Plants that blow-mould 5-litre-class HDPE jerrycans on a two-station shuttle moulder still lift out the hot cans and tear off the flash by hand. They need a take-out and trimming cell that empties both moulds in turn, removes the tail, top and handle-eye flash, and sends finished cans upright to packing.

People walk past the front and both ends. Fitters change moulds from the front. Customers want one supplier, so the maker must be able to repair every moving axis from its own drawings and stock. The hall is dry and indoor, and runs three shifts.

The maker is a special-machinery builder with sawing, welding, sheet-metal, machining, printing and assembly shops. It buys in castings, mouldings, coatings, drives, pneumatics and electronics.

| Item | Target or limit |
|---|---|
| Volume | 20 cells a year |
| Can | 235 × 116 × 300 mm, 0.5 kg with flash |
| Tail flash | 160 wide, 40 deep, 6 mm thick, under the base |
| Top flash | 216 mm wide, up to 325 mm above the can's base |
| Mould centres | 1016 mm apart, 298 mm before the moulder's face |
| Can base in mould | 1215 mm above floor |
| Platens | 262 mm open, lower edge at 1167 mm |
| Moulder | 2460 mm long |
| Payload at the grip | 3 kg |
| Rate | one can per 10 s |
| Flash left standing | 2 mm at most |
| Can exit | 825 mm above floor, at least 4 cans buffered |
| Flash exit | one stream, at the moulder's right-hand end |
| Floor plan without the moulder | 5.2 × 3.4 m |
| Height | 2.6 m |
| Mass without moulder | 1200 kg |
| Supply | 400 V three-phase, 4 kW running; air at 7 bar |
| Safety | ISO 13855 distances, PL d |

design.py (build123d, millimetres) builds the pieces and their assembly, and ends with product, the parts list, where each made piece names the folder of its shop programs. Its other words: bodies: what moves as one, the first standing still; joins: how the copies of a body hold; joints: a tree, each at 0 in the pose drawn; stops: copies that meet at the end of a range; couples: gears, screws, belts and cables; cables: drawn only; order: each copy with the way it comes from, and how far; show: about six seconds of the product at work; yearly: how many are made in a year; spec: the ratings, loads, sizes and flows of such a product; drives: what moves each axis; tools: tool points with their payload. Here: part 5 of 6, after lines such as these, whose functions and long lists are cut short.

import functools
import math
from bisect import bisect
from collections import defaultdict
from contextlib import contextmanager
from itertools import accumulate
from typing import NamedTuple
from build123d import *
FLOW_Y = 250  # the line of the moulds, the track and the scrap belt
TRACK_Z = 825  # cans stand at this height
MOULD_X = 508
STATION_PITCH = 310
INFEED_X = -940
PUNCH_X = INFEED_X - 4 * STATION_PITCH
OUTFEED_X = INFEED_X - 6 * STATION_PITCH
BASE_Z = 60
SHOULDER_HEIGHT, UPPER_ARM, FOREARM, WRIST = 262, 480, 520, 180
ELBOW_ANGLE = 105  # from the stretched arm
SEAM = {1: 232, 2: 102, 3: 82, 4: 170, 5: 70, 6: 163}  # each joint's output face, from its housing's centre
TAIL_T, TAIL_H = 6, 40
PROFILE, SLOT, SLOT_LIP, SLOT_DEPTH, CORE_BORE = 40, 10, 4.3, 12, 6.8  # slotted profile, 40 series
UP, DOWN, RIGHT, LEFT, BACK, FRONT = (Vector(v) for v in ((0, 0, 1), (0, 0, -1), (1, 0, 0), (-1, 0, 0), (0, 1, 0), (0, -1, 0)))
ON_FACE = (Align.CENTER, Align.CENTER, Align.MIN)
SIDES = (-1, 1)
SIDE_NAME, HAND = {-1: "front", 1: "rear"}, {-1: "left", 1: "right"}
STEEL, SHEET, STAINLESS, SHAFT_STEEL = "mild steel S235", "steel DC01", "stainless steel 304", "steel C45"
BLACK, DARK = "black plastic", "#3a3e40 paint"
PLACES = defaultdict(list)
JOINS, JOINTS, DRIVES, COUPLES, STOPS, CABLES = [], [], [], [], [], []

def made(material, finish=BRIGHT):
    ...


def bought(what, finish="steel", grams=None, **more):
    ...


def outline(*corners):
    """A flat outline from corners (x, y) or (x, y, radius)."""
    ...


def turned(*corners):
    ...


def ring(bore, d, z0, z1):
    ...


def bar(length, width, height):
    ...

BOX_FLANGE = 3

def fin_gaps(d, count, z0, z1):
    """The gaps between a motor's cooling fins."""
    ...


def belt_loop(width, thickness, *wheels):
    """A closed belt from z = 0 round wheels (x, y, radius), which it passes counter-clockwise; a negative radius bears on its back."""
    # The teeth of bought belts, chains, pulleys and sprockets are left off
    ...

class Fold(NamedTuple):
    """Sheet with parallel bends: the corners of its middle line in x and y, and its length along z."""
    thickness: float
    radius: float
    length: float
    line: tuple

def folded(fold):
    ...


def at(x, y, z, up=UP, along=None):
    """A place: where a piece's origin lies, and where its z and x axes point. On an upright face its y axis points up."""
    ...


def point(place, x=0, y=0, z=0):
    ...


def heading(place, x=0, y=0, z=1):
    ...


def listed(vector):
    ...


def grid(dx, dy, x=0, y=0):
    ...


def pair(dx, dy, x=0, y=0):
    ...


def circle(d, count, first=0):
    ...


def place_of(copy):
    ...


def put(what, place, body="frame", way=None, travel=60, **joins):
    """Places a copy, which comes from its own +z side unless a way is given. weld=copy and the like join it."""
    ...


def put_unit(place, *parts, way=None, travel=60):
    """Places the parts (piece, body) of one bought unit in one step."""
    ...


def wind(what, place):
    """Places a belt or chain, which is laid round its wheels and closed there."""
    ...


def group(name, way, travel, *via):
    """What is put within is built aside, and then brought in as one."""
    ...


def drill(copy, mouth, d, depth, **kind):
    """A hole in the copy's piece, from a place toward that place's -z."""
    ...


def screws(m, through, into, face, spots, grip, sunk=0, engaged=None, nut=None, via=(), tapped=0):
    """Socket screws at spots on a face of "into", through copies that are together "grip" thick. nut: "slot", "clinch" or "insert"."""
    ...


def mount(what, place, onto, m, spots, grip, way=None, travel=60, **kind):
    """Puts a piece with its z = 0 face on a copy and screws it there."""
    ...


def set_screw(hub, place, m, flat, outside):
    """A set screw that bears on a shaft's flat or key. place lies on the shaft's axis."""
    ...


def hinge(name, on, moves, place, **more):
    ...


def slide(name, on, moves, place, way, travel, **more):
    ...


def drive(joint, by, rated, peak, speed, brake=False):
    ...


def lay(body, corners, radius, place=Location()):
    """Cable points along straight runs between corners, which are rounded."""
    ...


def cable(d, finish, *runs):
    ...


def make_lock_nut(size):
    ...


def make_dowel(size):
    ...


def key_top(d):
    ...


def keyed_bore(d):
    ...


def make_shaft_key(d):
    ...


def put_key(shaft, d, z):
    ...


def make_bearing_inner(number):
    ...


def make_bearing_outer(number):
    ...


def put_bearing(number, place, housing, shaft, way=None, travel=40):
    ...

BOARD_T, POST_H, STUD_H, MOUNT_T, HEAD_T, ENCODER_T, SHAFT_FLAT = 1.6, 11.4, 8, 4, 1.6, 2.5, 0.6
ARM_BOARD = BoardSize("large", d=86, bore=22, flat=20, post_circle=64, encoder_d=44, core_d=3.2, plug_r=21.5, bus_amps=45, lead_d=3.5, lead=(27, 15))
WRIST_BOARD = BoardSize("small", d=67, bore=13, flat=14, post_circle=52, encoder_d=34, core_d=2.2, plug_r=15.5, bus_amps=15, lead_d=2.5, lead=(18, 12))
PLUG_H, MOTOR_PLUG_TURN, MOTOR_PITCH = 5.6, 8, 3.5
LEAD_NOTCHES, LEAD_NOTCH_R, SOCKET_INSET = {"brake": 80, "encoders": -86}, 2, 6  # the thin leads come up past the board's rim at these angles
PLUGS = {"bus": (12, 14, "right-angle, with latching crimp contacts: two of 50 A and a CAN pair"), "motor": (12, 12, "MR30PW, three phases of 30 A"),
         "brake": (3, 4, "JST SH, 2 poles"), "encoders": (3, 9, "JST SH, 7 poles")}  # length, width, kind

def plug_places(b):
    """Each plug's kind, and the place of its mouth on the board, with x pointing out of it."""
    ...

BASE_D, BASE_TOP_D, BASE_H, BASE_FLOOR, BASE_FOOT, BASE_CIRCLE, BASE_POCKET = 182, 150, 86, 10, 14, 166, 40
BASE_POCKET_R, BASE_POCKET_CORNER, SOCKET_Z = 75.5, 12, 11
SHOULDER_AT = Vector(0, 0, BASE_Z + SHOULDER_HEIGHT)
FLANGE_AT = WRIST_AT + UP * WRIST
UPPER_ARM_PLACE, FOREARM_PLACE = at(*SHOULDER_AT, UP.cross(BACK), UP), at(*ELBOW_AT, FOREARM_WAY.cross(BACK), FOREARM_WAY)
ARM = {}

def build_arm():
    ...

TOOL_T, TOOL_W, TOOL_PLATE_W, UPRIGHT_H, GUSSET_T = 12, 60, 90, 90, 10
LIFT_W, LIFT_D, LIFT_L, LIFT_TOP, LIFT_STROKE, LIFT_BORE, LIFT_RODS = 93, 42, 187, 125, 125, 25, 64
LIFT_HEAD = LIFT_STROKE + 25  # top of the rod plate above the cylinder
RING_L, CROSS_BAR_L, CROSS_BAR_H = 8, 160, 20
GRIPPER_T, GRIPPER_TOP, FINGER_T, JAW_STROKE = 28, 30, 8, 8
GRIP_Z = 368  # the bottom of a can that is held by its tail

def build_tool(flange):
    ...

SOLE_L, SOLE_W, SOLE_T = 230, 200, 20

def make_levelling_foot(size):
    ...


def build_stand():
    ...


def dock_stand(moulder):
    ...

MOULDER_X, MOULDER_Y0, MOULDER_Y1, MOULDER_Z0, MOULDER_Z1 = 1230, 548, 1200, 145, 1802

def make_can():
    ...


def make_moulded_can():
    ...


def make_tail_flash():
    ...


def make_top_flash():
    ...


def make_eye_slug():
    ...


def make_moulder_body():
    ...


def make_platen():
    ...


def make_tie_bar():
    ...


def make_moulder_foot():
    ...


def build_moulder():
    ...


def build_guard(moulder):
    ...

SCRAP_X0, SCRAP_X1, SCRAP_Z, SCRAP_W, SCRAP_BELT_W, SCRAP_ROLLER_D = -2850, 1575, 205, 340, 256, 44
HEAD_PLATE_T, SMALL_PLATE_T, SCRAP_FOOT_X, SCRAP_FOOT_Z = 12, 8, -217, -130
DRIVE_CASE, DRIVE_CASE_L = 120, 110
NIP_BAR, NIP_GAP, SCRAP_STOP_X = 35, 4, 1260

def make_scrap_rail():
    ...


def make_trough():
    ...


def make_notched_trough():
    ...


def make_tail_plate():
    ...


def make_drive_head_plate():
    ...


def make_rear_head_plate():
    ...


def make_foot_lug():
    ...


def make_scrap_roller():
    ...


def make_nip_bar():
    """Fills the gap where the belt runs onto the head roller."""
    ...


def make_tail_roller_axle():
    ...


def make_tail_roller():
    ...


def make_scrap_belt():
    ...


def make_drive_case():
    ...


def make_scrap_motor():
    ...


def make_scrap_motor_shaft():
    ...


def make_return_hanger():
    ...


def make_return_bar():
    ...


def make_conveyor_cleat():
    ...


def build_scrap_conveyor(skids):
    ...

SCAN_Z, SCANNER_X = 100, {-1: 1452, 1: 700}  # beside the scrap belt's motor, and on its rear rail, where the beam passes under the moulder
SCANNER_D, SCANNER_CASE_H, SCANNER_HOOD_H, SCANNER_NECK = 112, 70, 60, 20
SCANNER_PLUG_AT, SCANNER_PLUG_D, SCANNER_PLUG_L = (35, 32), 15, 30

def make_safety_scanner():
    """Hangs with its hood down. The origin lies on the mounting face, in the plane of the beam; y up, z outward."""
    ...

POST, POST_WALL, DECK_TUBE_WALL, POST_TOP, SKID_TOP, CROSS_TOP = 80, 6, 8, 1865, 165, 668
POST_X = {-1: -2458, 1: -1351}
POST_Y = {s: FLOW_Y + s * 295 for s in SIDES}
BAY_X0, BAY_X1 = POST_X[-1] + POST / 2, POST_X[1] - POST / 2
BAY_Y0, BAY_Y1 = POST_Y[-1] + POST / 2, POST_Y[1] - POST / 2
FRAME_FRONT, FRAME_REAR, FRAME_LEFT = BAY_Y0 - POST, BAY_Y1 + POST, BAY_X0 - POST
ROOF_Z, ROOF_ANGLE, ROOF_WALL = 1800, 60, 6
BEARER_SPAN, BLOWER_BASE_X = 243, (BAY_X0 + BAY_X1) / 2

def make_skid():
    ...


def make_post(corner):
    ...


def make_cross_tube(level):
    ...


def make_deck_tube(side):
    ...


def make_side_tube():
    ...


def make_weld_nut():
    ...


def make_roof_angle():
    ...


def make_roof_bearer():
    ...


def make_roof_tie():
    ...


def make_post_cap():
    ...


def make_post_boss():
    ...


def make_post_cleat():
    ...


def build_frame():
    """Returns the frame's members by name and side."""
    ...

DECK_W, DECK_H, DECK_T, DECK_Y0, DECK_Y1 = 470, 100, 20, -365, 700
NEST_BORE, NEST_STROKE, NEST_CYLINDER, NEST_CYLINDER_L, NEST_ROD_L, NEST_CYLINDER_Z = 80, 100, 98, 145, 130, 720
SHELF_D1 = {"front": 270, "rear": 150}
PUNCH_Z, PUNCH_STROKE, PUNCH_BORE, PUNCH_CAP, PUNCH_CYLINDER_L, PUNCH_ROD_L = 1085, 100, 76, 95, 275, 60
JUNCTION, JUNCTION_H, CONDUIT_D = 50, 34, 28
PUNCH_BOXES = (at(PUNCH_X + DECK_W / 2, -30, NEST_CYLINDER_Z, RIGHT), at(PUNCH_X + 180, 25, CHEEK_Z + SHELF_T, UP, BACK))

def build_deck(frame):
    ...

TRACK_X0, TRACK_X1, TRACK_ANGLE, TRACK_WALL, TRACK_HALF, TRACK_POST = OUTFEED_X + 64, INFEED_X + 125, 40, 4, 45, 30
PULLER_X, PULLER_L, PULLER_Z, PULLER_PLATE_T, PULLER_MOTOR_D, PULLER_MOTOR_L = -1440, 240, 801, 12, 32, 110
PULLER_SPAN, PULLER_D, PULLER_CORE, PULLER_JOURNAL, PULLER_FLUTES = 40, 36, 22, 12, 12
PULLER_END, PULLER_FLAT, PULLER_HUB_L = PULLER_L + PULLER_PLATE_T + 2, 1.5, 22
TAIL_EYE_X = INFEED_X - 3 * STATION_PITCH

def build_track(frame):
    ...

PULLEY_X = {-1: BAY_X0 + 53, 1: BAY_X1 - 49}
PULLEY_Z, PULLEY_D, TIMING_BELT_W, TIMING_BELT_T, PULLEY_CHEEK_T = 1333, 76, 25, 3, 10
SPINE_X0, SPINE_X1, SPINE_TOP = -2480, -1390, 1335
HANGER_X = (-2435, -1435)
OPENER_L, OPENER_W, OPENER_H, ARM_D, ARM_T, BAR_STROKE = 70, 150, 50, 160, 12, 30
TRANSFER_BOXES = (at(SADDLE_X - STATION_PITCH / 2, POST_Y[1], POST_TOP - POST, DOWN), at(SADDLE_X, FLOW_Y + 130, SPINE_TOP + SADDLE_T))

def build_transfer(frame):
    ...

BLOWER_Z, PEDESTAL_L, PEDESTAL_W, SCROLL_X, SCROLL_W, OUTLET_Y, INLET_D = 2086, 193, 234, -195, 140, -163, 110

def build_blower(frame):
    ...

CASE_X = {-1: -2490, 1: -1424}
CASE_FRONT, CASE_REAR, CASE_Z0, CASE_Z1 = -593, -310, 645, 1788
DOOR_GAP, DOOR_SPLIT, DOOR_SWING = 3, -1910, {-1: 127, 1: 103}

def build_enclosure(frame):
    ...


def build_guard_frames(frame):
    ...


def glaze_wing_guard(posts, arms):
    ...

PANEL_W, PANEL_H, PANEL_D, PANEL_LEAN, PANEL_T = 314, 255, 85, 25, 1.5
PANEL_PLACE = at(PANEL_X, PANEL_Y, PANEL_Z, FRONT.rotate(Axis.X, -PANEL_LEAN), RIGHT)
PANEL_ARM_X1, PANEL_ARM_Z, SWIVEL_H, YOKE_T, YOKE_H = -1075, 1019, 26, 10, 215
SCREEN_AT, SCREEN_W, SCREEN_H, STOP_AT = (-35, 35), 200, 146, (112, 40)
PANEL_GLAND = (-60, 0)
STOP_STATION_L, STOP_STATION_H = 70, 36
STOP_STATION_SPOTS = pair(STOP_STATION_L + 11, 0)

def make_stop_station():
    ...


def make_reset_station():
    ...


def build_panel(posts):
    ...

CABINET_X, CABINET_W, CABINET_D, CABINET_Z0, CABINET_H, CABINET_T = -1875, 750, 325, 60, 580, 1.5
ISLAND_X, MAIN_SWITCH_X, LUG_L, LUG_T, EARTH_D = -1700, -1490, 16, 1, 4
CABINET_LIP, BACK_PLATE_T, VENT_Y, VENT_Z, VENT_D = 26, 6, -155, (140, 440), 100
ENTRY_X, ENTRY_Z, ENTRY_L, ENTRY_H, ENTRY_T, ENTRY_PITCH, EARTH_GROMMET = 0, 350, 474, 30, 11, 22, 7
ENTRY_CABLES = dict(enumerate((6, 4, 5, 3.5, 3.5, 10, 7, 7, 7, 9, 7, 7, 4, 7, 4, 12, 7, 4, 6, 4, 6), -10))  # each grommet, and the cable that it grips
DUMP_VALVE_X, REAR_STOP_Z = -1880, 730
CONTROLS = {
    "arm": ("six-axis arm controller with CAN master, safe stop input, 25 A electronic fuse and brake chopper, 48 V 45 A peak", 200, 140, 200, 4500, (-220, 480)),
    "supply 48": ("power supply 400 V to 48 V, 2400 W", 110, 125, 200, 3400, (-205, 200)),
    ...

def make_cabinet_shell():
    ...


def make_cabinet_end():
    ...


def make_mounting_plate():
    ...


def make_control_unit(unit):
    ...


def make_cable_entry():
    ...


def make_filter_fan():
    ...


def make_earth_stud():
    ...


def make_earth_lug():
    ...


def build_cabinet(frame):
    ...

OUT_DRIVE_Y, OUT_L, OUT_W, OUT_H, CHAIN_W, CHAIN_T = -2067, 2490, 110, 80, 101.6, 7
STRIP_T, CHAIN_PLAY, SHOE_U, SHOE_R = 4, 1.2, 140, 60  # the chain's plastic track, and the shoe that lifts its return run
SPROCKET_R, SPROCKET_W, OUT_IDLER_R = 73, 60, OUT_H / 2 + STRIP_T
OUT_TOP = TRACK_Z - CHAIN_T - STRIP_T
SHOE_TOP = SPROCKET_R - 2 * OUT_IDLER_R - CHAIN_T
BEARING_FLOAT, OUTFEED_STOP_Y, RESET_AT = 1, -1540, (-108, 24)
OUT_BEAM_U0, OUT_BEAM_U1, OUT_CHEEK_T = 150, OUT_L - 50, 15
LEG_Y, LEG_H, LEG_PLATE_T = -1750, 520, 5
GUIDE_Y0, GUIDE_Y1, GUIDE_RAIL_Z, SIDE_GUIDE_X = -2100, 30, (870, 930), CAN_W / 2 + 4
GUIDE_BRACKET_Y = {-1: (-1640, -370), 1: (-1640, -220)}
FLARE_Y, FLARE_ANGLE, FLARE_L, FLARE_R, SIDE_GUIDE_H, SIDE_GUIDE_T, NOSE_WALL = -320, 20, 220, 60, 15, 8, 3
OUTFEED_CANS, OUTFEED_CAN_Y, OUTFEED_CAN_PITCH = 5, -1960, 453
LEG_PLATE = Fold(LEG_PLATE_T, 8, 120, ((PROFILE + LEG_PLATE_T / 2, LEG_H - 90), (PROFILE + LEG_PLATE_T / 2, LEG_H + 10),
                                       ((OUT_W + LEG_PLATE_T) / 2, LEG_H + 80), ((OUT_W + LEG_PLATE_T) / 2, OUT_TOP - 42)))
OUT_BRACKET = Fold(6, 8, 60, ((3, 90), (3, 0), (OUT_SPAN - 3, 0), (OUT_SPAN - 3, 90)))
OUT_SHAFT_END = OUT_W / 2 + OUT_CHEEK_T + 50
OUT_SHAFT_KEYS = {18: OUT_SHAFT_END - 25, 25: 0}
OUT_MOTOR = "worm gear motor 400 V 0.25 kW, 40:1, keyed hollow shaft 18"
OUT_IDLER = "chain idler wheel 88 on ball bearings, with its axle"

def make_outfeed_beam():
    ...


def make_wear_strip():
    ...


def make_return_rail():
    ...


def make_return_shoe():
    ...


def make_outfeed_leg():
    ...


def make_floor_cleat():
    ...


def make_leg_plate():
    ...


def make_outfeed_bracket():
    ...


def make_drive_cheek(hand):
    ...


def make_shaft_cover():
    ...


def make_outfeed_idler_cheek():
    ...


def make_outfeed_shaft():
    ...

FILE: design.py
@bought("sprocket 146 for flat-top chain, keyed bore 25", "white plastic", 700, material="PA6-GF30")
def make_sprocket():
    with BuildPart() as sprocket:
        Cylinder(SPROCKET_R, SPROCKET_W)
        extrude(keyed_bore(25), SPROCKET_W, both=True, mode=Mode.SUBTRACT)
    return sprocket.part


@bought(OUT_IDLER, grams=140)
def make_outfeed_idler_axle():
    return turned((0, -OUT_W / 2), (15, -OUT_W / 2), (15, OUT_W / 2), (0, OUT_W / 2))


@bought(OUT_IDLER, "white plastic", 450)
def make_outfeed_idler():
    return ring(15.1, 2 * OUT_IDLER_R, 0.5 - OUT_W / 2, OUT_W / 2 - 0.5)


@bought("acetal flat-top conveyor chain, 4 inches wide", "white plastic", 5200, material="acetal (POM)")
def make_outfeed_chain():
    shoe = (SHOE_U, SHOE_TOP - SHOE_R, -SHOE_R - CHAIN_T)
    with BuildPart() as chain:
        add(belt_loop(CHAIN_W, CHAIN_T, (0, 0, SPROCKET_R), shoe, (OUT_L, SPROCKET_R - OUT_IDLER_R, OUT_IDLER_R)))
        with PolarLocations(SPROCKET_R + CHAIN_T, 8, 100, 180):  # the links open round the sprocket
            Box(5, 2, 2 * CHAIN_W, mode=Mode.SUBTRACT)
        with Locations(*((u, SPROCKET_R + CHAIN_T) for u in range(20, OUT_L, 35))):
            Box(1.5, 3, 2 * CHAIN_W, mode=Mode.SUBTRACT)
    return chain.part


@bought(OUT_MOTOR, "#141828 paint", 8500)
def make_outfeed_motor():
    with BuildPart() as motor:
        Box(110, 110, 8, align=ON_FACE)
        Cylinder(40, 45, align=ON_FACE)
        with Locations((15, -45, 45)):
            Box(120, 170, 95, align=ON_FACE)
        fillet(motor.edges(Select.LAST).filter_by(Axis.Z).group_by(SortBy.LENGTH)[-1], 10)
        axis = at(75, -70, 92, RIGHT)
        add(axis * turned((0, 0), (70, 0), (70, 30), (140, 30), (140, 50), (118, 50), (118, 230), (128, 230), (128, 290, 10), (0, 290)))
        add(axis * fin_gaps(118, 24, 60, 225), mode=Mode.SUBTRACT)
        with Locations((240, -145, 110)):
            Box(85, 50, 75)
        Cylinder(15.05, 140, align=ON_FACE, mode=Mode.SUBTRACT)
    return motor.part


@bought(OUT_MOTOR, grams=550)
def make_outfeed_motor_hub():
    with BuildPart() as hub:
        Cylinder(15, 130, align=ON_FACE)
        extrude(keyed_bore(18), 50, mode=Mode.SUBTRACT)
    return hub.part


@bought("adjustable guide rail bracket with rod, star knob and holder for two rails", BLACK, 330)
def make_guide_bracket():
    """Origin on the beam's lower slot, y up, z outward."""
    slot_z, holder = OUT_TOP - OUT_H + PROFILE / 2, SIDE_GUIDE_X + SIDE_GUIDE_T - OUT_W / 2
    rod_y = sum(GUIDE_RAIL_Z) / 2 - slot_z
    with BuildPart() as bracket:
        extrude(Plane.ZY * outline((0, -20), (45, -20), (85, 40), (85, rod_y + 20), (55, rod_y + 20), (55, 50), (30, 20), (0, 20)), 20, both=True)
        with Locations((0, rod_y, holder)):
            Cylinder(6, 140, align=ON_FACE)
            Box(24, 80, 6, align=ON_FACE)
        add(at(0, rod_y + 20, 70, BACK) * turned((0, 0), (14, 0), (14, 18), (44, 22), (44, 34, 3), (0, 34)))
    return bracket.part


@made(STAINLESS, "#77787a stainless steel")
def make_side_guide():
    return bar(GUIDE_Y1 - GUIDE_Y0, SIDE_GUIDE_H, SIDE_GUIDE_T)


@made(STAINLESS, "#77787a stainless steel")
def make_flared_guide():
    tip = Vector(0, FLARE_Y) + BACK.rotate(Axis.Z, FLARE_ANGLE) * FLARE_L
    return folded(Fold(SIDE_GUIDE_T, FLARE_R - SIDE_GUIDE_T / 2, SIDE_GUIDE_H, ((0, GUIDE_Y0), (0, FLARE_Y), tip)))


@bought("push-on rubber bumper for 15 x 8 rail", "black rubber", 8, material="rubber NBR")
def make_guide_nose():
    with BuildPart() as nose:
        with BuildSketch():
            with Locations((-4, 0)):
                SlotOverall(30, SIDE_GUIDE_T + 2 * NOSE_WALL)
        extrude(amount=SIDE_GUIDE_H / 2 + NOSE_WALL, both=True)
        Box(30, SIDE_GUIDE_T, SIDE_GUIDE_H, align=(Align.MAX, Align.CENTER, Align.CENTER), mode=Mode.SUBTRACT)
    return nose.part


def build_outfeed(frame):
    def side_face(s, y, z, along=None):
        return at(OUTFEED_X + s * OUT_W / 2, y, z, RIGHT * s, along)

    beam_z, drive_z, slot_z = OUT_TOP - OUT_H / 2, OUT_TOP + STRIP_T - SPROCKET_R, OUT_TOP - OUT_H + PROFILE / 2
    drive_place, idler_place = at(OUTFEED_X, OUT_DRIVE_Y, drive_z, RIGHT), at(OUTFEED_X, OUT_DRIVE_Y + OUT_L, beam_z, RIGHT)
    leg = put(make_outfeed_leg, at(OUTFEED_X, LEG_Y, 0))
    for s in SIDES:
        cleat = put(make_floor_cleat, at(OUTFEED_X + s * PROFILE, LEG_Y + s * PROFILE, 0, FRONT * s), way=RIGHT * s)
        screws(8, cleat, leg, at(OUTFEED_X + s * PROFILE, LEG_Y, 50, RIGHT * s), pair(PROFILE, 0), 8, nut="slot")
        drill(cleat, at(OUTFEED_X + s * (PROFILE + 52), LEG_Y, 8), 13, 8)  # for the floor anchor
    beam = put(make_outfeed_beam, at(OUTFEED_X, OUT_DRIVE_Y + OUT_BEAM_U0, beam_z, BACK), way=UP)
    for up, make, fixed_u in ((1, make_wear_strip, OUT_BEAM_U1 - 250), (-1, make_return_rail, OUT_BEAM_U0 + 350)):  # screwed at one end, free to grow
        for s in SIDES:
            start = OUT_DRIVE_Y + (OUT_BEAM_U1 if s == up else OUT_BEAM_U0)
            strip = put(make, at(OUTFEED_X, start, beam_z + up * OUT_H / 2, FRONT * s * up, RIGHT * s), way=FRONT, travel=OUT_L)
            slot_floor = at(OUTFEED_X + s * PROFILE / 2, OUT_DRIVE_Y + fixed_u, beam_z + up * (OUT_H / 2 - SLOT_DEPTH), UP * up)
            screws(4, strip, beam, slot_floor, pair(0, 40), SLOT_DEPTH + STRIP_T, sunk=8.5, engaged=4.5)
    for s in SIDES:
        leg_plate = put(make_leg_plate, at(OUTFEED_X, LEG_Y + s * LEG_PLATE.length / 2, 0, FRONT * s), way=RIGHT * s)
        screws(8, leg_plate, leg, at(OUTFEED_X + s * PROFILE, LEG_Y, LEG_H - 50, RIGHT * s), pair(PROFILE, 40), LEG_PLATE_T, nut="slot")
        screws(8, leg_plate, beam, side_face(s, LEG_Y, slot_z), pair(80, 0), LEG_PLATE_T, nut="slot")
    bracket = put(make_outfeed_bracket, at(OUTFEED_X + OUT_W / 2, POST_Y[-1] + OUT_BRACKET.length / 2, slot_z - 65, FRONT), way=FRONT, travel=90)
    screws(8, bracket, beam, side_face(1, POST_Y[-1], slot_z), pair(30, 0), OUT_BRACKET.thickness, nut="slot")
    screws(6, bracket, frame[-1, -1], at(FRAME_LEFT, POST_Y[-1], slot_z - 12, LEFT), pair(0, 36), OUT_BRACKET.thickness, engaged=8)

    axle, idler = put_unit(idler_place, (make_outfeed_idler_axle, "frame"), (make_outfeed_idler, "outfeed idler"), way=BACK)
    for s in SIDES:
        idler_cheek = mount(make_outfeed_idler_cheek, side_face(s, OUT_DRIVE_Y + OUT_L - 70, beam_z, BACK), beam, 6, pair(60, PROFILE, -40),
                            SMALL_PLATE_T, way=BACK, travel=220, nut="slot")
        screws(6, idler_cheek, axle, side_face(s, OUT_DRIVE_Y + OUT_L, beam_z), [(0, 0)], SMALL_PLATE_T)

    def put_cheek(s):
        face = side_face(s, OUT_DRIVE_Y, drive_z)
        cheek = put(make_drive_cheek.named(HAND[s]), face)
        outer, inner = put_bearing("6004", face, "frame", "outfeed sprocket", LEFT * s)
        JOINS.append([outer, cheek, "press"])
        return cheek, inner, face * Pos(0, 0, OUT_CHEEK_T)

    def screw_shoe(s, cheek):
        screws(5, cheek, shoe, side_face(s, OUT_DRIVE_Y + SHOE_U - 10, drive_z + SHOE_TOP - 15), pair(16, 0), OUT_CHEEK_T, sunk=6, engaged=16)

    def screw_cheek(s, cheek):
        screws(8, cheek, beam, side_face(s, OUT_DRIVE_Y + 200, beam_z), pair(60, PROFILE), OUT_CHEEK_T, sunk=9, nut="slot")

    with group("outfeed drive", RIGHT, 150):
        cheek, right_ring, flange = put_cheek(1)
        shoe = put(make_return_shoe, drive_place * Pos(SHOE_U, SHOE_TOP), way=LEFT)
        screw_shoe(1, cheek)
        shaft = put(make_outfeed_shaft, drive_place, "outfeed sprocket", LEFT, 80)
        put_key(shaft, 18, OUT_SHAFT_KEYS[18])
        motor, hub = put_unit(flange, (make_outfeed_motor, "frame"), (make_outfeed_motor_hub, "outfeed sprocket"))
        screws(6, cheek, motor, flange * Rot(180, 0, 0), grid(84, 84), OUT_CHEEK_T, sunk=7, engaged=8)
        screws(6, hub, shaft, drive_place * Pos(0, 0, OUT_SHAFT_END), [(0, 0)], 80, sunk=60)
        put_key(shaft, 25, OUT_SHAFT_KEYS[25])
        sprocket = put(make_sprocket, drive_place, "outfeed sprocket", LEFT, 110)
        set_screw(sprocket, drive_place, 8, key_top(25), SPROCKET_R)
    screw_cheek(1, cheek)
    with group("left drive cheek", LEFT, 80):
        cheek, left_ring, flange = put_cheek(-1)
    screw_cheek(-1, cheek)
    screw_shoe(-1, cheek)
    mount(make_shaft_cover, flange, cheek, 5, circle(100, 3), 55, sunk=20, tapped=OUT_CHEEK_T)
    mount(make_reset_station, flange * Pos(*RESET_AT) * Rot(0, 0, 90), cheek, 5, STOP_STATION_SPOTS, BOX_FLANGE, engaged=9, tapped=OUT_CHEEK_T)
    JOINS.extend([inner, shaft, "press"] for inner in (left_ring, right_ring))
    mount(make_stop_station, side_face(-1, OUTFEED_STOP_Y, slot_z), beam, 5, STOP_STATION_SPOTS, BOX_FLANGE, nut="slot", engaged=9)
    chain = wind(make_outfeed_chain, drive_place * Pos(0, 0, -CHAIN_W / 2))
    for s in SIDES:
        brackets = [mount(make_guide_bracket, side_face(s, y, slot_z), beam, 8, [(0, 0)], 70, sunk=55, nut="slot") for y in GUIDE_BRACKET_Y[s]]
        for z in GUIDE_RAIL_Z:
            straight = make_side_guide, at(OUTFEED_X + SIDE_GUIDE_X, (GUIDE_Y0 + GUIDE_Y1) / 2, z, RIGHT, BACK)
            flared = make_flared_guide, at(OUTFEED_X - SIDE_GUIDE_X - SIDE_GUIDE_T / 2, 0, z - SIDE_GUIDE_H / 2)
            guide = put(*(straight if s > 0 else flared), way=LEFT * s, travel=30)
            for y, holder in zip(GUIDE_BRACKET_Y[s], brackets):
                screws(5, holder, guide, at(OUTFEED_X + s * (SIDE_GUIDE_X + SIDE_GUIDE_T), y, z, RIGHT * s), [(0, 0)], 6, engaged=6)
            if s > 0:
                put(make_guide_nose, at(OUTFEED_X + SIDE_GUIDE_X + SIDE_GUIDE_T / 2, GUIDE_Y1, z, UP, BACK), way=BACK, travel=30, glue=guide)
    for k in range(OUTFEED_CANS):
        put(make_can, at(OUTFEED_X, OUTFEED_CAN_Y + k * OUTFEED_CAN_PITCH, TRACK_Z, UP, BACK), travel=130, rests=chain)
    hinge("outfeed", "frame", "outfeed sprocket", drive_place)
    hinge("outfeed idler", "frame", "outfeed idler", idler_place)
    COUPLES.append({"follows": "outfeed idler", "drive": "outfeed", "between": [idler, sprocket], "belt": chain})
    drive("outfeed", (motor, hub), 45, 70, 210)


# ---------------------------------------------------------------- cables and hoses
# Each cable holds all its cores; trays, ties and hose fittings are left out
WIRE, HOSE, LEAD, EARTH = "black rubber", "#2a7fd4 plastic", "#c0281e plastic", "#9fc51e plastic"
AIR_D, CAN_D, FLAT_LEAD_T, SWITCH_LEAD_D = 4, 2.2, 1, 3
BEND = 3.1  # bends have this many diameters' radius
# In the arm the bus is three loose PTFE strands with no jacket, which wind round each other as a joint turns.
STRANDS = {-1: LEAD, 0: "white plastic", 1: WIRE}  # side by side: plus, the twisted CAN pair, minus
AIR = None


def strand_d(b, strand):
    return AIR_D if strand is AIR else b.core_d if strand else CAN_D


def strand_offset(b, strand):
    return strand * ((b.core_d + CAN_D) / 2 + 0.1)


def mouth(joint, plug, strand=0, feeder=None):
    """feeder: the board whose cores arrive at the plug, if they are thicker than the joint's own."""
    j = joint.size
    return point(joint.place * plug_places(j.board)[plug][1], 0, strand_offset(feeder or j.board, strand), j.board_top + PLUG_H / 2)


def out_of_hub(joint, strand, depth):
    """Where a strand or the air line lies in a joint's tube."""
    apart = (AIR_D + 0.3) / 2
    spot = (apart, 0) if strand is AIR else (-apart, strand_offset(joint.size.board, strand))
    return point(joint.place * Rot(0, 0, 60), *spot, depth)


def backward(run):
    return [[body, spot, [-v for v in way]] for body, spot, way in reversed(run)]


def wire_joint(joint):
    """The leads of motor, brake and encoders. All are plugged in on top of the board."""
    j, b, body = joint.size, joint.size.board, joint.case_body
    rise = [point(joint.place, *b.lead, z) for z in (j.stator_z + j.stator_l, j.board_top + PLUG_H / 2)]
    cable(b.lead_d, LEAD, lay(body, [*rise, mouth(joint, "motor")], BEND * b.lead_d))
    rim, coil, head_z, top = b.d / 2 - 0.8, b.post_circle / 2 + 5, j.mount_z + MOUNT_T + HEAD_T / 2, j.board_top + PLUG_H
    starts = {"brake": [(coil, j.mount_z), (coil, j.mount_z + MOUNT_T), (rim, j.board_z - 2)],
              "encoders": [(b.post_circle / 2 - 3.3, head_z), (rim, head_z)]}
    for kind, angle in LEAD_NOTCHES.items():
        socket = b.d / 2 - SOCKET_INSET - PLUGS[kind][0] / 2
        corners = [*starts[kind], (rim, top + 3.5), (socket, top + 3.5), (socket, top)]
        cable(FLAT_LEAD_T, LEAD, lay(body, [(r, 0, z) for r, z in corners], BEND * FLAT_LEAD_T, joint.place * Rot(0, 0, angle)))


def into_tube(number, strand):
    joint, j = ARM[number], ARM[number].size
    corners = [mouth(joint, "tube", strand), *(out_of_hub(joint, strand, z) for z in (j.board_top + PLUG_H / 2, j.brake_z))]
    return lay(joint.case_body, corners, BEND * j.board.core_d)


def through_links(strand):
    """Runs through base, upper arm, forearm and tool."""
    def hub(number, depth):
        return out_of_hub(ARM[number], strand, depth)

    is_air, aside = strand is AIR, strand or 0
    large, small = (BEND * (AIR_D if is_air else b.core_d) for b in (ARM_BOARD, WRIST_BOARD))
    socket = Vector(-3.3 if is_air else 2.3, 12 - BASE_D / 2, BASE_Z + SOCKET_Z + strand_offset(ARM_BOARD, aside))
    side = hub(5, 0) - ARM[5].place.position
    valve = FLANGE_AT + Vector(5 - 10 * is_air + strand_offset(WRIST_BOARD, aside), 80, 2 * TOOL_T + 12)
    return (lay("frame", [socket, hub(1, socket.Z - ARM[1].place.position.Z), hub(1, 10)], large),
            lay("upper arm", [hub(2, 10), hub(2, -34 - 10 * is_air), hub(3, -32 - 10 * is_air), hub(3, 10)], large),
            lay("forearm", [hub(4, 10), hub(4, -60), point(FOREARM_PLACE, 430, -93 - 7 * is_air) + side, hub(5, -23 - 7 * is_air), hub(5, 10)], small),
            lay("tool", [hub(6, 10), hub(6, SEAM[6] - WRIST - 2 * TOOL_T - 12), valve], small))


def wire_arm():
    for joint in ARM.values():
        wire_joint(joint)

    air = {}
    for barrel, branch, link_cut, air_cut in ((2, 1, (56, 36), (45, 40)), (3, 4, (36, 33), (24, 32)), (5, 6, (22, 22), (19.5, 20))):
        a, c = ARM[barrel], ARM[branch]
        shell = Plane(point(a.place, z=SEAM[barrel]), heading(a.place, 1, 0, 0), -heading(a.place, 0, 1, 0))
        feeder = a.size.board  # the bus keeps its thick cores as far as the fuse on the first wrist board
        for strand, finish in STRANDS.items():
            start, end = (shell.to_local_coords(mouth(joint, "link", strand, feeder)) for joint in (a, c))
            corners = [start, (link_cut[0], start.Y, start.Z), (end.X, link_cut[1], end.Z), end]
            cable(strand_d(feeder, strand), finish, lay(a.case_body, corners, BEND * feeder.core_d, shell.location))
        first, last = (shell.to_local_coords(out_of_hub(joint, AIR, joint.size.brake_z)) for joint in (a, c))
        y, x = start.Y + 7, end.X - 7
        air[barrel] = lay(a.case_body, [first, (first.X, y, first.Z), (air_cut[0], y, first.Z), (x, air_cut[1], last.Z), (x, last.Y, last.Z), last],
                          BEND * AIR_D, shell.location)

    for strand, finish in STRANDS.items():
        base, upper, fore, tool = through_links(strand)
        large, small = (strand_d(b, strand) for b in (ARM_BOARD, WRIST_BOARD))
        cable(large, finish, base, backward(into_tube(1, strand)))
        cable(large, finish, into_tube(2, strand), upper, backward(into_tube(3, strand)))
        cable(small, finish, into_tube(4, strand), fore, backward(into_tube(5, strand)))
        cable(small, finish, into_tube(6, strand), tool)
    base, upper, fore, tool = through_links(AIR)
    cable(AIR_D, HOSE, base, backward(air[2]), upper, air[3], fore, air[5], tool)

    flange, radius, rear = at(*FLANGE_AT), BEND * AIR_D, FLOW_Y + LIFT_D / 2
    for s, port_z in zip(SIDES, (LIFT_TOP - 15, LIFT_TOP - LIFT_L + 20)):
        side, grip_z = s * (LIFT_W / 2 + 18), LIFT_TOP + LIFT_HEAD + CROSS_BAR_H / 2 - GRIPPER_TOP
        cable(AIR_D, "clear", lay("tool", [(s * 6, 120, 34), (s * 6, 135, 34), (side, 170, 34), (side, FLOW_Y, port_z), (s * LIFT_W / 2, FLOW_Y, port_z)],
                                  radius, flange))
        grip_x = s * (CROSS_BAR_L + GRIPPER_T) / 2
        cable(AIR_D, "clear", lay("tool", [(s * 14, 120, 42), (s * 14, 135, 42), (side + s * 8, 170, 42), (side + s * 8, rear, 42),
                                           (side + s * 8, rear, 42 + radius)], radius, flange),
              lay("lift", [(grip_x, FLOW_Y + 15, grip_z - 15), (grip_x, FLOW_Y + 15, grip_z)], 0, flange))
    x = -TOOL_W / 2 - 8
    cable(SWITCH_LEAD_D, WIRE, lay("tool", [(-14, 120, 28), (-14, 135, 28), (x, 170, 28), (x, FLOW_Y - LIFT_D / 2, 28)], radius, flange))  # the lift's switches

def wire_cell():
    plate_y, duct_y, under = FRAME_FRONT - CABINET_T - BACK_PLATE_T, BAY_Y0 + 14, CROSS_TOP - POST - 12
    right, island_y, island_z = BAY_X1 - 45, FRAME_REAR + 45, CROSS_TOP - POST / 2
    crossing = PULLER_X - PULLER_L - 65  # lines pass over the scrap belt clear of the falling tails

    def fixed(d, finish, *corners):
        cable(d, finish, lay("frame", list(dict.fromkeys(map(tuple, corners))), BEND * d))

    def terminal(unit, dx=0, out=45):
        """A terminal on the side of a unit that faces the wiring duct, and the corner in that duct."""
        _, _, height, _, _, (x, z) = CONTROLS[unit]
        return [(CABINET_X + x + dx, plate_y - out, v) for v in (z + math.copysign(height / 2, ENTRY_Z - z), ENTRY_Z)]

    def from_cabinet(unit, dx, hole, *corners, finish=WIRE):
        x = CABINET_X + ENTRY_X + hole * ENTRY_PITCH
        start = terminal(unit, dx, 60)
        fixed(ENTRY_CABLES[hole], finish, *start, (x, *start[1][1:]), (x, corners[0][1], ENTRY_Z), (x, *corners[0][1:]), *corners)

    for k, (source, load, d) in enumerate((("mains", "safety", 8), ("mains", "supply 24", 6), ("safety", "supply 48", 8), ("safety", "servo", 7),
                                           ("safety", "starters", 8), ("supply 48", "arm", 8), ("supply 24", "plc", 5), ("supply 24", "safety", 5),
                                           ("plc", "arm", 5), ("plc", "servo", 5), ("plc", "starters", 5), ("safety", "puller", 5), ("plc", "puller", 5),
                                           ("safety", "plc", 5), ("safety", "arm", 5))):
        fixed(d, WIRE, *terminal(source, 27, 22 + 3 * k), *terminal(load, 23 if load == "starters" else -23, 22 + 3 * k)[::-1])
    shell_lug, cover_lug, frame_lug = (point(place, LUG_L, 0, (EARTH_D + LUG_T) / 2) for place in PLACES[make_earth_lug.named()])
    start = terminal("mains", -40, 75)
    fixed(EARTH_D, EARTH, *start, (shell_lug.X, *start[1][1:]), shell_lug)
    start = terminal("mains", -12, 75)
    fixed(EARTH_D, EARTH, *start, (start[1][0], cover_lug.Y, ENTRY_Z), cover_lug)
    from_cabinet("mains", 45, EARTH_GROMMET, listed(frame_lug), finish=EARTH)
    for z in VENT_Z:
        start, fan_x = terminal("supply 24", -20, 100), CABINET_X + CABINET_W / 2 - 25
        fixed(3, WIRE, *start, (fan_x, FRAME_FRONT + VENT_Y, ENTRY_Z), (fan_x, FRAME_FRONT + VENT_Y, CABINET_Z0 + z + math.copysign(60, ENTRY_Z - CABINET_Z0 - z)))

    rail_d, rail_z, below_belt = (SCRAP_W - PROFILE) / 2, SCRAP_Z - PROFILE / 2, SCRAP_Z - 80
    slot_z, lane_x, plug_y = rail_z + 7, -BASE_D / 2 - 1, -BASE_D / 2 - 18

    def into_rail(x, y, z, slot_y, height=slot_z):
        """From beside the scrap conveyor into the lower slot of one of its rails."""
        return [(x, y, z), (x, y, below_belt), (x, slot_y, below_belt), (x, slot_y, height)]

    def to_arm(y, inset, height, lane_z, off_centre):
        x, slot_y, z = lane_x - inset, FLOW_Y - rail_d, BASE_Z + SOCKET_Z + off_centre
        return [*into_rail(right - 4 + inset, y, 253, slot_y, height), (x, slot_y, height), (x, slot_y, lane_z), *[(lane_x, 0, lane_z)] * bool(inset),
                (lane_x, plug_y - 35, lane_z), (0, plug_y - 35, z), (0, plug_y, z)]

    from_cabinet("arm", 20, -5, *to_arm(duct_y, 0, slot_z, 105, -3))
    riser_x, slot_x, box_x, high, box_y = FRAME_LEFT - 40, OUTFEED_X + OUT_W / 2 - 7, OUTFEED_X + 178, OUT_TOP - PROFILE / 2, OUT_DRIVE_Y + 282.5
    from_cabinet("starters", 0, -4, (riser_x, duct_y, under - 60), (riser_x, duct_y, high), (slot_x, duct_y, high), (slot_x, box_y + 100, high),
                 (box_x - 80, box_y + 100, high), (box_x - 80, box_y + 100, 600), (box_x, box_y + 100, 600), (box_x, box_y, 600))
    slot_y, motor_y, x = FLOW_Y + rail_d, FLOW_Y - SCRAP_W / 2 - HEAD_PLATE_T - DRIVE_CASE_L - 210, SCRAP_X1 - 95
    from_cabinet("starters", 20, -3, *into_rail(right - 25, duct_y, 275, slot_y), (x, slot_y, slot_z), (x, slot_y, below_belt), (x, FLOW_Y, below_belt),
                 (SCRAP_X1, FLOW_Y - rail_d, below_belt), (SCRAP_X1, motor_y, below_belt), (SCRAP_X1, motor_y, SCRAP_Z - 50))
    from_cabinet("starters", 40, -2, (right, duct_y, under - 20), (right, duct_y, ROOF_Z + 30), (BLOWER_BASE_X + 150, duct_y, ROOF_Z + 30),
                 (BLOWER_BASE_X + 140, FLOW_Y, ROOF_Z + 30), (BLOWER_BASE_X + 140, FLOW_Y, BLOWER_Z - 75))
    from_cabinet("servo", 0, -1, (PULLEY_X[-1], duct_y, under), (PULLEY_X[-1], FRAME_REAR + 140, under), (PULLEY_X[-1] - 60, FRAME_REAR + 140, under + 60),
                 (PULLEY_X[-1] - 60, FRAME_REAR + 110, PULLEY_Z), (PULLEY_X[-1] - 30, FRAME_REAR + 110, PULLEY_Z))
    from_cabinet("plc", -50, 0, (crossing, duct_y, under - 52), (crossing, island_y, under - 52), (ISLAND_X, island_y, under - 52),
                 (ISLAND_X, island_y, island_z - 35))
    motor_x, motor_z = PULLER_X - PULLER_END - 110, PULLER_Z - PULLER_MOTOR_D / 2
    near, far = (FLOW_Y + s * PULLER_SPAN / 2 for s in SIDES)
    from_cabinet("puller", 10, 1, (motor_x, duct_y, under - 80), (motor_x, near, under - 80), (motor_x, near, motor_z))
    fixed(4, WIRE, *((motor_x - 12, y, z) for y, z in ((near, motor_z), (near, motor_z - 20), (far, motor_z - 20), (far, motor_z))))  # its second pair
    eye_y = FLOW_Y + TRACK_HALF + 8
    from_cabinet("plc", -10, 2, (right - 15, duct_y, under - 100), (right - 15, duct_y, 740), (right - 15, eye_y + 35, 740), (INFEED_X - 60, eye_y + 35, 740),
                 (INFEED_X, eye_y, 740), (INFEED_X, eye_y, TRACK_Z - 33))
    gland = [point(PANEL_PLACE, PANEL_GLAND[0], PANEL_GLAND[1], -PANEL_D - out) for out in (40, -24)]
    to_panel = [(BAY_X1 - 30, POST_Y[-1], under - 20), (BAY_X1 - 30, CASE_REAR - 60, under - 20), (CASE_X[1] + 14, CASE_FRONT + 50, under - 20),
                (CASE_X[1] + 14, CASE_FRONT + 50, PANEL_ARM_Z), (gland[0].X, CASE_FRONT + 50, PANEL_ARM_Z), gland[0]]
    from_cabinet("plc", 10, 3, *to_panel, point(PANEL_PLACE, *PANEL_GLAND, -35))
    beside = [tuple(Vector(c) + Vector(6, 0, 0)) for c in to_panel + gland[1:]]
    from_cabinet("safety", 0, 4, *beside, point(PANEL_PLACE, *STOP_AT, -PANEL_D + 24), point(PANEL_PLACE, *STOP_AT, -45))
    from_cabinet("mains", 0, 5, *((MAIN_SWITCH_X - 20, y, z) for y, z in ((duct_y, 40), (island_y, 40), (island_y, island_z - 35))))
    fixed(ENTRY_CABLES[5], WIRE, *((MAIN_SWITCH_X + 20, y, z) for y, z in ((island_y, island_z - 35), (island_y, 7), (FRAME_REAR + 110, 7))))
    for unit, dx, hole, aside in (("safety", 32, 6, 0), ("plc", 45, 8, 15)):  # to the moulder
        x, y, z = MAIN_SWITCH_X - 60 - aside, 800 + aside, 300 - aside
        from_cabinet(unit, dx, hole, (x, duct_y, z), (x, duct_y, 60), (x, y, 60), (x, y, z), (-MOULDER_X, y, z))
    x, y = DUMP_VALVE_X - 20, FRAME_REAR + 14
    from_cabinet("safety", -10, -8, (x, duct_y, under - 90), (x, y, under - 90), (x, y, island_z - 35))
    x, slot_x = OUTFEED_X - (OUT_W + STOP_STATION_H) / 2, OUTFEED_X - OUT_W / 2 + 7
    from_cabinet("safety", 40, -9, (x, duct_y, under - 72), (x, duct_y, high), (slot_x, duct_y, high), (slot_x, OUTFEED_STOP_Y, high),
                 (x, OUTFEED_STOP_Y, high), (x, OUTFEED_STOP_Y, high - PROFILE / 2))
    reset = point(place_of("Reset station-2"), -STOP_STATION_L / 2, 0, STOP_STATION_H / 2)
    fixed(ENTRY_CABLES[-9], WIRE, (x, OUTFEED_STOP_Y, OUT_TOP - OUT_H), (x, OUTFEED_STOP_Y, reset.Z - 25), reset + DOWN * 25, reset)
    x, y = BAY_X1 - 20, FRAME_REAR + STOP_STATION_H / 2
    from_cabinet("safety", 48, 9, (x, duct_y, under - 30), (x, y, under - 30), (x, y, REAR_STOP_Z), (POST_X[1] - PROFILE / 2, y, REAR_STOP_Z))
    x, stop_y = BAY_X1 + POST + 20, FLOW_Y + (SCRAP_W + STOP_STATION_H) / 2
    fixed(ENTRY_CABLES[9], WIRE, (POST_X[1] + PROFILE / 2, y, REAR_STOP_Z), *into_rail(x, y, REAR_STOP_Z, slot_y, rail_z),
          *into_rail(SCRAP_STOP_X, stop_y, rail_z, slot_y, rail_z)[::-1])
    restart_y = 2 * FLOW_Y - stop_y  # the belt's restart button, across from its stop button
    fixed(ENTRY_CABLES[9], WIRE, *((SCRAP_STOP_X - 20, y, z) for y, z in ((stop_y, rail_z), (stop_y, below_belt),
                                                                          (restart_y, below_belt), (restart_y, rail_z))))
    for s, scanner in zip(SIDES, PLACES[make_safety_scanner.named()]):  # along the back of the scrap conveyor, and under its belt to the plugs
        plug, behind = (point(scanner, *SCANNER_PLUG_AT, -SCANNER_PLUG_L - out) for out in (0, 40))
        hole, drop_x, y, z = 10 * s, SCANNER_X[1] - s * SCANNER_D, FLOW_Y + SCRAP_W / 2 + 20, SCRAP_Z + 15 - 4 * s
        x = CABINET_X + ENTRY_X + hole * ENTRY_PITCH
        from_cabinet("safety", 6 * s - 40, hole, *into_rail(x, duct_y + 14, below_belt, y, z), (drop_x, y, z), (drop_x, y, plug.Z),
                     (drop_x, behind.Y, plug.Z), behind, plug)
    for s in SIDES:
        x, switch_x, low, top = BAY_X1 - 90 + 3 * s, DOOR_SPLIT + s * (PROFILE / 2 + 2), under - 40 - 2 * s, CASE_Z1 - 50 + 2 * s
        from_cabinet("safety", 20 + 5 * s, -7 if s < 0 else -6, (x, POST_Y[-1], low), (x, CASE_REAR - 50, low), (x, CASE_REAR - 50, top),
                     (x, CASE_FRONT + 80, top), (switch_x, CASE_FRONT + 80, top), (switch_x, CASE_FRONT + PROFILE + 20, top))

    def port(k, z, out=45):
        """A port of the valve island, on its upper or lower side, and the corner at height z."""
        x = ISLAND_X + 18 * k
        return [(x, FRAME_REAR + out, island_z + math.copysign(35, z - island_z)), (x, FRAME_REAR + out, z)]

    fixed(12, HOSE, (DUMP_VALVE_X, FRAME_REAR + 130, 7), (DUMP_VALVE_X, FRAME_REAR + 70, 7), (DUMP_VALVE_X, FRAME_REAR + 70, island_z - 35))
    fixed(12, HOSE, (DUMP_VALVE_X + 40, island_y, island_z), (ISLAND_X - 100, island_y, island_z))
    start = port(2, under - 66)
    fixed(AIR_D, HOSE, *start, (crossing, *start[1][1:]), (crossing, duct_y - 9, under - 66), (crossing, duct_y - 9, 253), *to_arm(duct_y - 9, 34, rail_z, 118, 5))

    def lines(hose_d):
        """What goes to an air axis: two hoses, and the lead of its end switches."""
        return enumerate(((hose_d, HOSE), (hose_d, HOSE), (4, WIRE)))

    for s, middle in ((-1, DECK_Y0 - DECK_T - NEST_CYLINDER_L / 2), (1, DECK_Y1 - NEST_CYLINDER_L / 2)):
        for k, (d, finish) in lines(8):
            row = s + 1 + k % 2
            start, x = port(row - 5, under - 10 - 10 * row, (45, 45, 25)[k]), PUNCH_X + 80 + 12 * k
            (_, y, z), riser_y, port_y = start[1], middle - 17 * (k > 1), middle + (-55, 55, -17)[k]
            port_z, round_x = NEST_CYLINDER_Z + (-25, -25, -35)[k], BAY_X0 + 100 - 12 * (k > 1)
            fixed(d, finish, *start, *[(round_x, y, z), (round_x, riser_y, z)] * (s < 0), (x, riser_y, z), (x, riser_y, port_z), (x, port_y, port_z),
                  (PUNCH_X + NEST_CYLINDER / 2, port_y, port_z))

    half = JUNCTION / 2
    still, riding = (point(box, z=JUNCTION_H / 2 + 1) for box in PUNCH_BOXES)
    bow = (still + riding) / 2 + Vector(170, -NEST_STROKE / 4)
    cable(CONDUIT_D, WIRE, [["frame", listed(point(PUNCH_BOXES[0], z=JUNCTION_H)), listed(RIGHT)], ["frame", listed(bow), listed(UP)],
                            ["front nest", listed(riding + RIGHT * half), listed(LEFT)]])
    for k, (d, finish) in lines(10):
        aside = 13 * (k - 1)
        start, y = port(k - 5, still.Z + aside, 25), FLOW_Y - SHELF_D1["front"] - (20, PUNCH_CYLINDER_L - 20, PUNCH_CYLINDER_L - 8)[k]
        fixed(d, finish, *start, (still.X, *start[1][1:]), still + Vector(0, half, aside))
        cable(d, finish, lay("front nest", [riding + Vector(aside, -half), (riding.X + aside, y, riding.Z), (PUNCH_X, y, riding.Z),
                                            (PUNCH_X, y, PUNCH_Z - PUNCH_CAP / 2)], BEND * d))
    start = port(-2, 750, 25)
    fixed(4, WIRE, *start, (TAIL_EYE_X, *start[1][1:]), (TAIL_EYE_X, eye_y, 750), (TAIL_EYE_X, eye_y, TRACK_Z - 33))

    cable(CONDUIT_D, WIRE, [[body, listed(point(box, z=JUNCTION_H)), listed(DOWN)] for body, box in zip(("frame", "transfer"), TRANSFER_BOXES)])
    still, riding = (point(box, z=JUNCTION_H / 2 + 1) for box in TRANSFER_BOXES)
    for k, (d, finish) in lines(6):
        aside = 10 * (k - 1)
        start, x, y, z = port(k + 1, 710 - aside), BAY_X1 - 30 + aside, FLOW_Y + 56 + aside, SPINE_TOP - PROFILE
        fixed(d, finish, *start, (x, *start[1][1:]), (x, island_y, still.Z), (x, still.Y - aside, still.Z), still + Vector(half, -aside))
        cable(d, finish, lay("transfer", [riding + Vector(half, aside), (HANGER_X[1] + aside, riding.Y + aside, riding.Z),
                                          (HANGER_X[1] + aside, y, riding.Z), (HANGER_X[1] + aside, y, z)], BEND * d))
        cable(d, finish, lay("transfer", [(x + s * OPENER_L / 2, y, z - 25) for x, s in zip(HANGER_X, (1, -1))], 0))


# ---------------------------------------------------------------- the cell, in its order of assembly
TRACK_CANS = {"last can": 5, "fourth can": 3, "third can": 2, "first can": 0}  # by station
TAIL_DROP, FLASH_PUSH = TRACK_Z - TAIL_H - SCRAP_Z - SCRAP_ROLLER_D // 2 - 2, PUNCH_STROKE - 3


def load_track():
    """Cans on their way: one with its tail in the puller, and one that brings its top flash to the punch."""
    clear = {"front bar": BAR_STROKE, "rear bar": BAR_STROKE, "front nest": NEST_STROKE, "rear nest": NEST_STROKE}
    places = {name: at(INFEED_X - station * STATION_PITCH, FLOW_Y, TRACK_Z) for name, station in TRACK_CANS.items()}
    flash = {"third can": [("tail", make_tail_flash, DOWN)], "fourth can": [("top flash", make_top_flash, BACK), ("eye slug", make_eye_slug, BACK)]}
    for name, place in places.items():
        from_infeed = [RIGHT * TRACK_CANS[name] * STATION_PITCH, UP * 100, FRONT * 1000] if name in flash else []
        with group(name, UP, 75, *from_infeed):
            put(make_moulded_can if name == "first can" else make_can, place, name)
            for body, make, way in flash.get(name, ()):
                put(make, place, body, way)
        slide(name, "frame", name, place, LEFT, (0, STATION_PITCH), lifts_off=True, holds_by="load", comes_out=True,
              after={**clear, **({"fourth can": STATION_PITCH} if name == "third can" else {})})
    slide("tail", "frame", "tail", places["third can"], DOWN, (0, TAIL_DROP), loose=True)
    for body, _, way in flash["fourth can"]:
        slide(body, "fourth can", body, places["fourth can"], way, (0, FLASH_PUSH), holds_by="load", comes_out=True)


def build_cell():
    moulder = build_moulder()
    frame = build_frame()
    build_scrap_conveyor([frame["skid", s] for s in SIDES])
    build_cabinet(frame)
    build_deck(frame)
    build_track(frame)
    build_transfer(frame)
    build_outfeed(frame)
    build_blower(frame)
    load_track()
    wing_guard = build_guard_frames(frame)
    build_panel(build_enclosure(frame))
    glaze_wing_guard(*wing_guard)
    with group("arm on its stand", FRONT, 700):
        sole = build_stand()
        pins = [at(x, y, BASE_Z) for x, y in pair(BASE_CIRCLE - 10, 0)]
        for pin in pins:
            drill(sole, pin, 6, 8, reamed=True)
            put(make_dowel.named("6x12"), pin * Pos(0, 0, -7), press=sole)
        with group("arm", UP, 200):
            base, flange = build_arm()
        for pin in pins:
            drill(base, pin * Rot(180, 0, 0), 6.02, 7, reamed=True)
        for x, y in circle(BASE_CIRCLE, 4, 45):
            way_in = [RIGHT * math.copysign(150, x), UP * 300] if y > 0 else [FRONT * 400]
            screws(8, base, sole, place_of(base), [(x, y)], BASE_FOOT, tapped=SOLE_T, via=way_in)
    dock_stand(moulder)
    gripper_bar = build_tool(flange)
    build_guard(moulder)
    wire_arm()
    wire_cell()
    return gripper_bar


TOOLS = [{"on": build_cell(), "at": listed(FLANGE_AT + Vector(0, FLOW_Y, GRIP_Z)), "payload_kg": 3}]
SPEC = {"grams": 1000000, "volts": 400, "watts": 4000, "mates": [["Tool flange-1", "PCD 50"]]}  # the mass is an estimate, with the moulder's casing and platens


def carry(x, z):
    """The arm's angles that hold a can upright on the flow line, with its bottom at x and z and the lift drawn in."""
    out, up = -x, z - GRIP_Z + LIFT_STROKE - WRIST - SHOULDER_AT.Z
    elbow = math.acos((out ** 2 + up ** 2 - UPPER_ARM ** 2 - FOREARM ** 2) / (2 * UPPER_ARM * FOREARM))
    lean = math.degrees(math.atan2(out, up) - math.atan2(FOREARM * math.sin(elbow), UPPER_ARM + FOREARM * math.cos(elbow)))
    bend = math.degrees(elbow) - ELBOW_ANGLE
    return {"J1": 0, "J2": round(lean, 2), "J3": round(bend, 2), "J4": 0, "J5": -round(round(lean, 2) + round(bend, 2), 2), "J6": 0}


def both(part, value):
    return {f"{side} {part}": value for side in SIDE_NAME.values()}


# From the left mould to the right one the arm swings over the belt with its wrist drawn in; J6 keeps the tool off the moulder's wall.
LOW, DRAWN_IN = TRACK_Z + 10, 380
SWING = ((0.4, {"J1": -40, "J6": -25}), (0.7, {"J1": -120, "J6": 0}), (0.7, {"J1": -180, "J6": 120}))
RIGHT_MOULD = {"J1": -180, "J6": 180}
CYCLE = (  # seconds, and where the joints then stand
    (0.5, {"lift": LIFT_STROKE, **both("nest", NEST_STROKE), "tail": TAIL_DROP}),
    (0.7, {**carry(-MOULD_X, LOW), **dict.fromkeys(("transfer", *TRACK_CANS), STATION_PITCH)}),
    (0.3, {**carry(-DRAWN_IN, LOW), **both("bar", BAR_STROKE)}),
    *SWING,
    (0.4, {**carry(-MOULD_X, LOW), **RIGHT_MOULD}),
    (0.5, {"lift": 0, **both("nest", 0)}),
    (0.5, {"lift": LIFT_STROKE, "punch": PUNCH_STROKE, "top flash": FLASH_PUSH, "eye slug": FLASH_PUSH}),
    (0.4, {**carry(-DRAWN_IN, LOW), **SWING[2][1], "punch": 0}),
    (0.7, {**SWING[1][1], "transfer": 0}),
    (0.7, SWING[0][1]),
    (0.4, carry(-DRAWN_IN, LOW)),
    (0.3, {**carry(-MOULD_X, LOW), "J4": 20}),  # loose flash drops on the belt
    (0.4, carry(INFEED_X + 250, TRACK_Z + 3)),
    *((0.15, carry(INFEED_X + short, TRACK_Z + 3)) for short in (170, 100, 45, 0)),
    (0.2, {**carry(INFEED_X, TRACK_Z + 0.2), **both("bar", 0)}),
    (0.3, both("jaw", JAW_STROKE)),
)
# Degrees a second, and from when; the outfeed waits for the transfer.
RUNNING = {"scrap belt": (-400, 0), "front roller": (600, 0), "rear roller": (-600, 0), "outfeed": (140, 1.5)}
SHOW = [{"move": {**move, **{joint: round(speed * max(clock - start, 0)) for joint, (speed, start) in RUNNING.items()}}, "seconds": seconds}
        for (seconds, move), clock in zip(CYCLE, accumulate(seconds for seconds, _ in CYCLE))]


if __name__ == "__main__":
    assembly = Compound(children=[
        place_of("Moulder body-1") * make_moulder_body(),  # Moulder body-1
        *[place * make_moulder_foot() for place in PLACES["Moulder foot"]],  # Moulder foot
        *[place * make_platen() for place in PLACES["Platen"]],  # Platen
        *[place * make_tie_bar() for place in PLACES["Tie bar"]],  # Tie bar
        *[place * make_skid() for place in PLACES["Skid"]],  # Skid
        place_of("Post front left-1") * make_post("front left"),  # Post front left-1
        *[place * make_weld_nut() for place in PLACES["Weld nut"]],  # Weld nut
        place_of("Post rear left-1") * make_post("rear left"),  # Post rear left-1
        *[place * make_side_tube() for place in PLACES["Side tube"]],  # Side tube
        place_of("Cross tube front low-1") * make_cross_tube("front low"),  # Cross tube front low-1
        place_of("Deck tube front-1") * make_deck_tube("front"),  # Deck tube front-1
        place_of("Cross tube rear low-1") * make_cross_tube("rear low"),  # Cross tube rear low-1
        place_of("Deck tube rear-1") * make_deck_tube("rear"),  # Deck tube rear-1
        place_of("Cross tube rear top-1") * make_cross_tube("rear top"),  # Cross tube rear top-1
        place_of("Post front right-1") * make_post("front right"),  # Post front right-1
        place_of("Post rear right-1") * make_post("rear right"),  # Post rear right-1
        *[place * make_roof_angle() for place in PLACES["Roof angle"]],  # Roof angle
        *[place * make_roof_bearer() for place in PLACES["Roof bearer"]],  # Roof bearer
        place_of("Roof tie-1") * make_roof_tie(),  # Roof tie-1
        *[place * make_post_cap() for place in PLACES["Post cap"]],  # Post cap
        *[place * make_levelling_foot("M24") for place in PLACES["Levelling foot M24"]],  # Levelling foot M24
        *[place * make_lock_nut("M24") for place in PLACES["Lock nut M24"]],  # Lock nut M24
        *[place * make_post_boss() for place in PLACES["Post boss"]],  # Post boss
        *[place * make_post_cleat() for place in PLACES["Post cleat"]],  # Post cleat
        *[place * make_scrap_rail() for place in PLACES["Scrap rail"]],  # Scrap rail
        *[place * make_trough() for place in PLACES["Trough"]],  # Trough
        place_of("Notched trough-1") * make_notched_trough(),  # Notched trough-1
        place_of("Tail roller axle-1") * make_tail_roller_axle(),  # Tail roller axle-1
        place_of("Tail roller-1") * make_tail_roller(),  # Tail roller-1
        place_of("Rear head plate-1") * make_rear_head_plate(),  # Rear head plate-1
        *[place * make_bearing_outer("6002") for place in PLACES["Bearing outer 6002"]],  # Bearing outer 6002
        *[place * make_bearing_inner("6002") for place in PLACES["Bearing inner 6002"]],  # Bearing inner 6002
        *[place * make_foot_lug() for place in PLACES["Foot lug"]],  # Foot lug
        *[place * make_levelling_foot("M12") for place in PLACES["Levelling foot M12"]],  # Levelling foot M12
        *[place * make_lock_nut("M12") for place in PLACES["Lock nut M12"]],  # Lock nut M12
        *[place * make_tail_plate() for place in PLACES["Tail plate"]],  # Tail plate
        place_of("Scrap roller-1") * make_scrap_roller(),  # Scrap roller-1
        place_of("Drive head plate-1") * make_drive_head_plate(),  # Drive head plate-1
        place_of("Shaft key 14-1") * make_shaft_key(14),  # Shaft key 14-1
        place_of("Nip bar-1") * make_nip_bar(),  # Nip bar-1
        place_of("Scrap belt-1") * make_scrap_belt(),  # Scrap belt-1
        *[place * make_return_hanger() for place in PLACES["Return hanger"]],  # Return hanger
        *[place * make_return_bar() for place in PLACES["Return bar"]],  # Return bar
        place_of("Drive case-1") * make_drive_case(),  # Drive case-1
        place_of("Scrap motor-1") * make_scrap_motor(),  # Scrap motor-1
        place_of("Scrap motor shaft-1") * make_scrap_motor_shaft(),  # Scrap motor shaft-1
        *[place * make_stop_station() for place in PLACES["Stop station"]],  # Stop station
        *[place * make_safety_scanner() for place in PLACES["Safety scanner"]],  # Safety scanner
        *[place * make_reset_station() for place in PLACES["Reset station"]],  # Reset station
        *[place * make_conveyor_cleat() for place in PLACES["Conveyor cleat"]],  # Conveyor cleat
        place_of("Cabinet shell-1") * make_cabinet_shell(),  # Cabinet shell-1
        *[place * make_earth_stud() for place in PLACES["Earth stud"]],  # Earth stud
        *[place * make_earth_lug() for place in PLACES["Earth lug"]],  # Earth lug
        *[place * make_lock_nut("M5") for place in PLACES["Lock nut M5"]],  # Lock nut M5
        *[place * make_cabinet_end() for place in PLACES["Cabinet end"]],  # Cabinet end
        place_of("Mounting plate-1") * make_mounting_plate(),  # Mounting plate-1
        *[place * make_filter_fan() for place in PLACES["Filter fan"]],  # Filter fan
        place_of("Cable entry-1") * make_cable_entry(),  # Cable entry-1
        place_of("Control unit arm-1") * make_control_unit("arm"),  # Control unit arm-1
        place_of("Control unit supply 48-1") * make_control_unit("supply 48"),  # Control unit supply 48-1
        place_of("Control unit puller-1") * make_control_unit("puller"),  # Control unit puller-1
        place_of("Control unit supply 24-1") * make_control_unit("supply 24"),  # Control unit supply 24-1
        place_of("Control unit plc-1") * make_control_unit("plc"),  # Control unit plc-1
        place_of("Control unit safety-1") * make_control_unit("safety"),  # Control unit safety-1
        place_of("Control unit servo-1") * make_control_unit("servo"),  # Control unit servo-1
        place_of("Control unit starters-1") * make_control_unit("starters"),  # Control unit starters-1
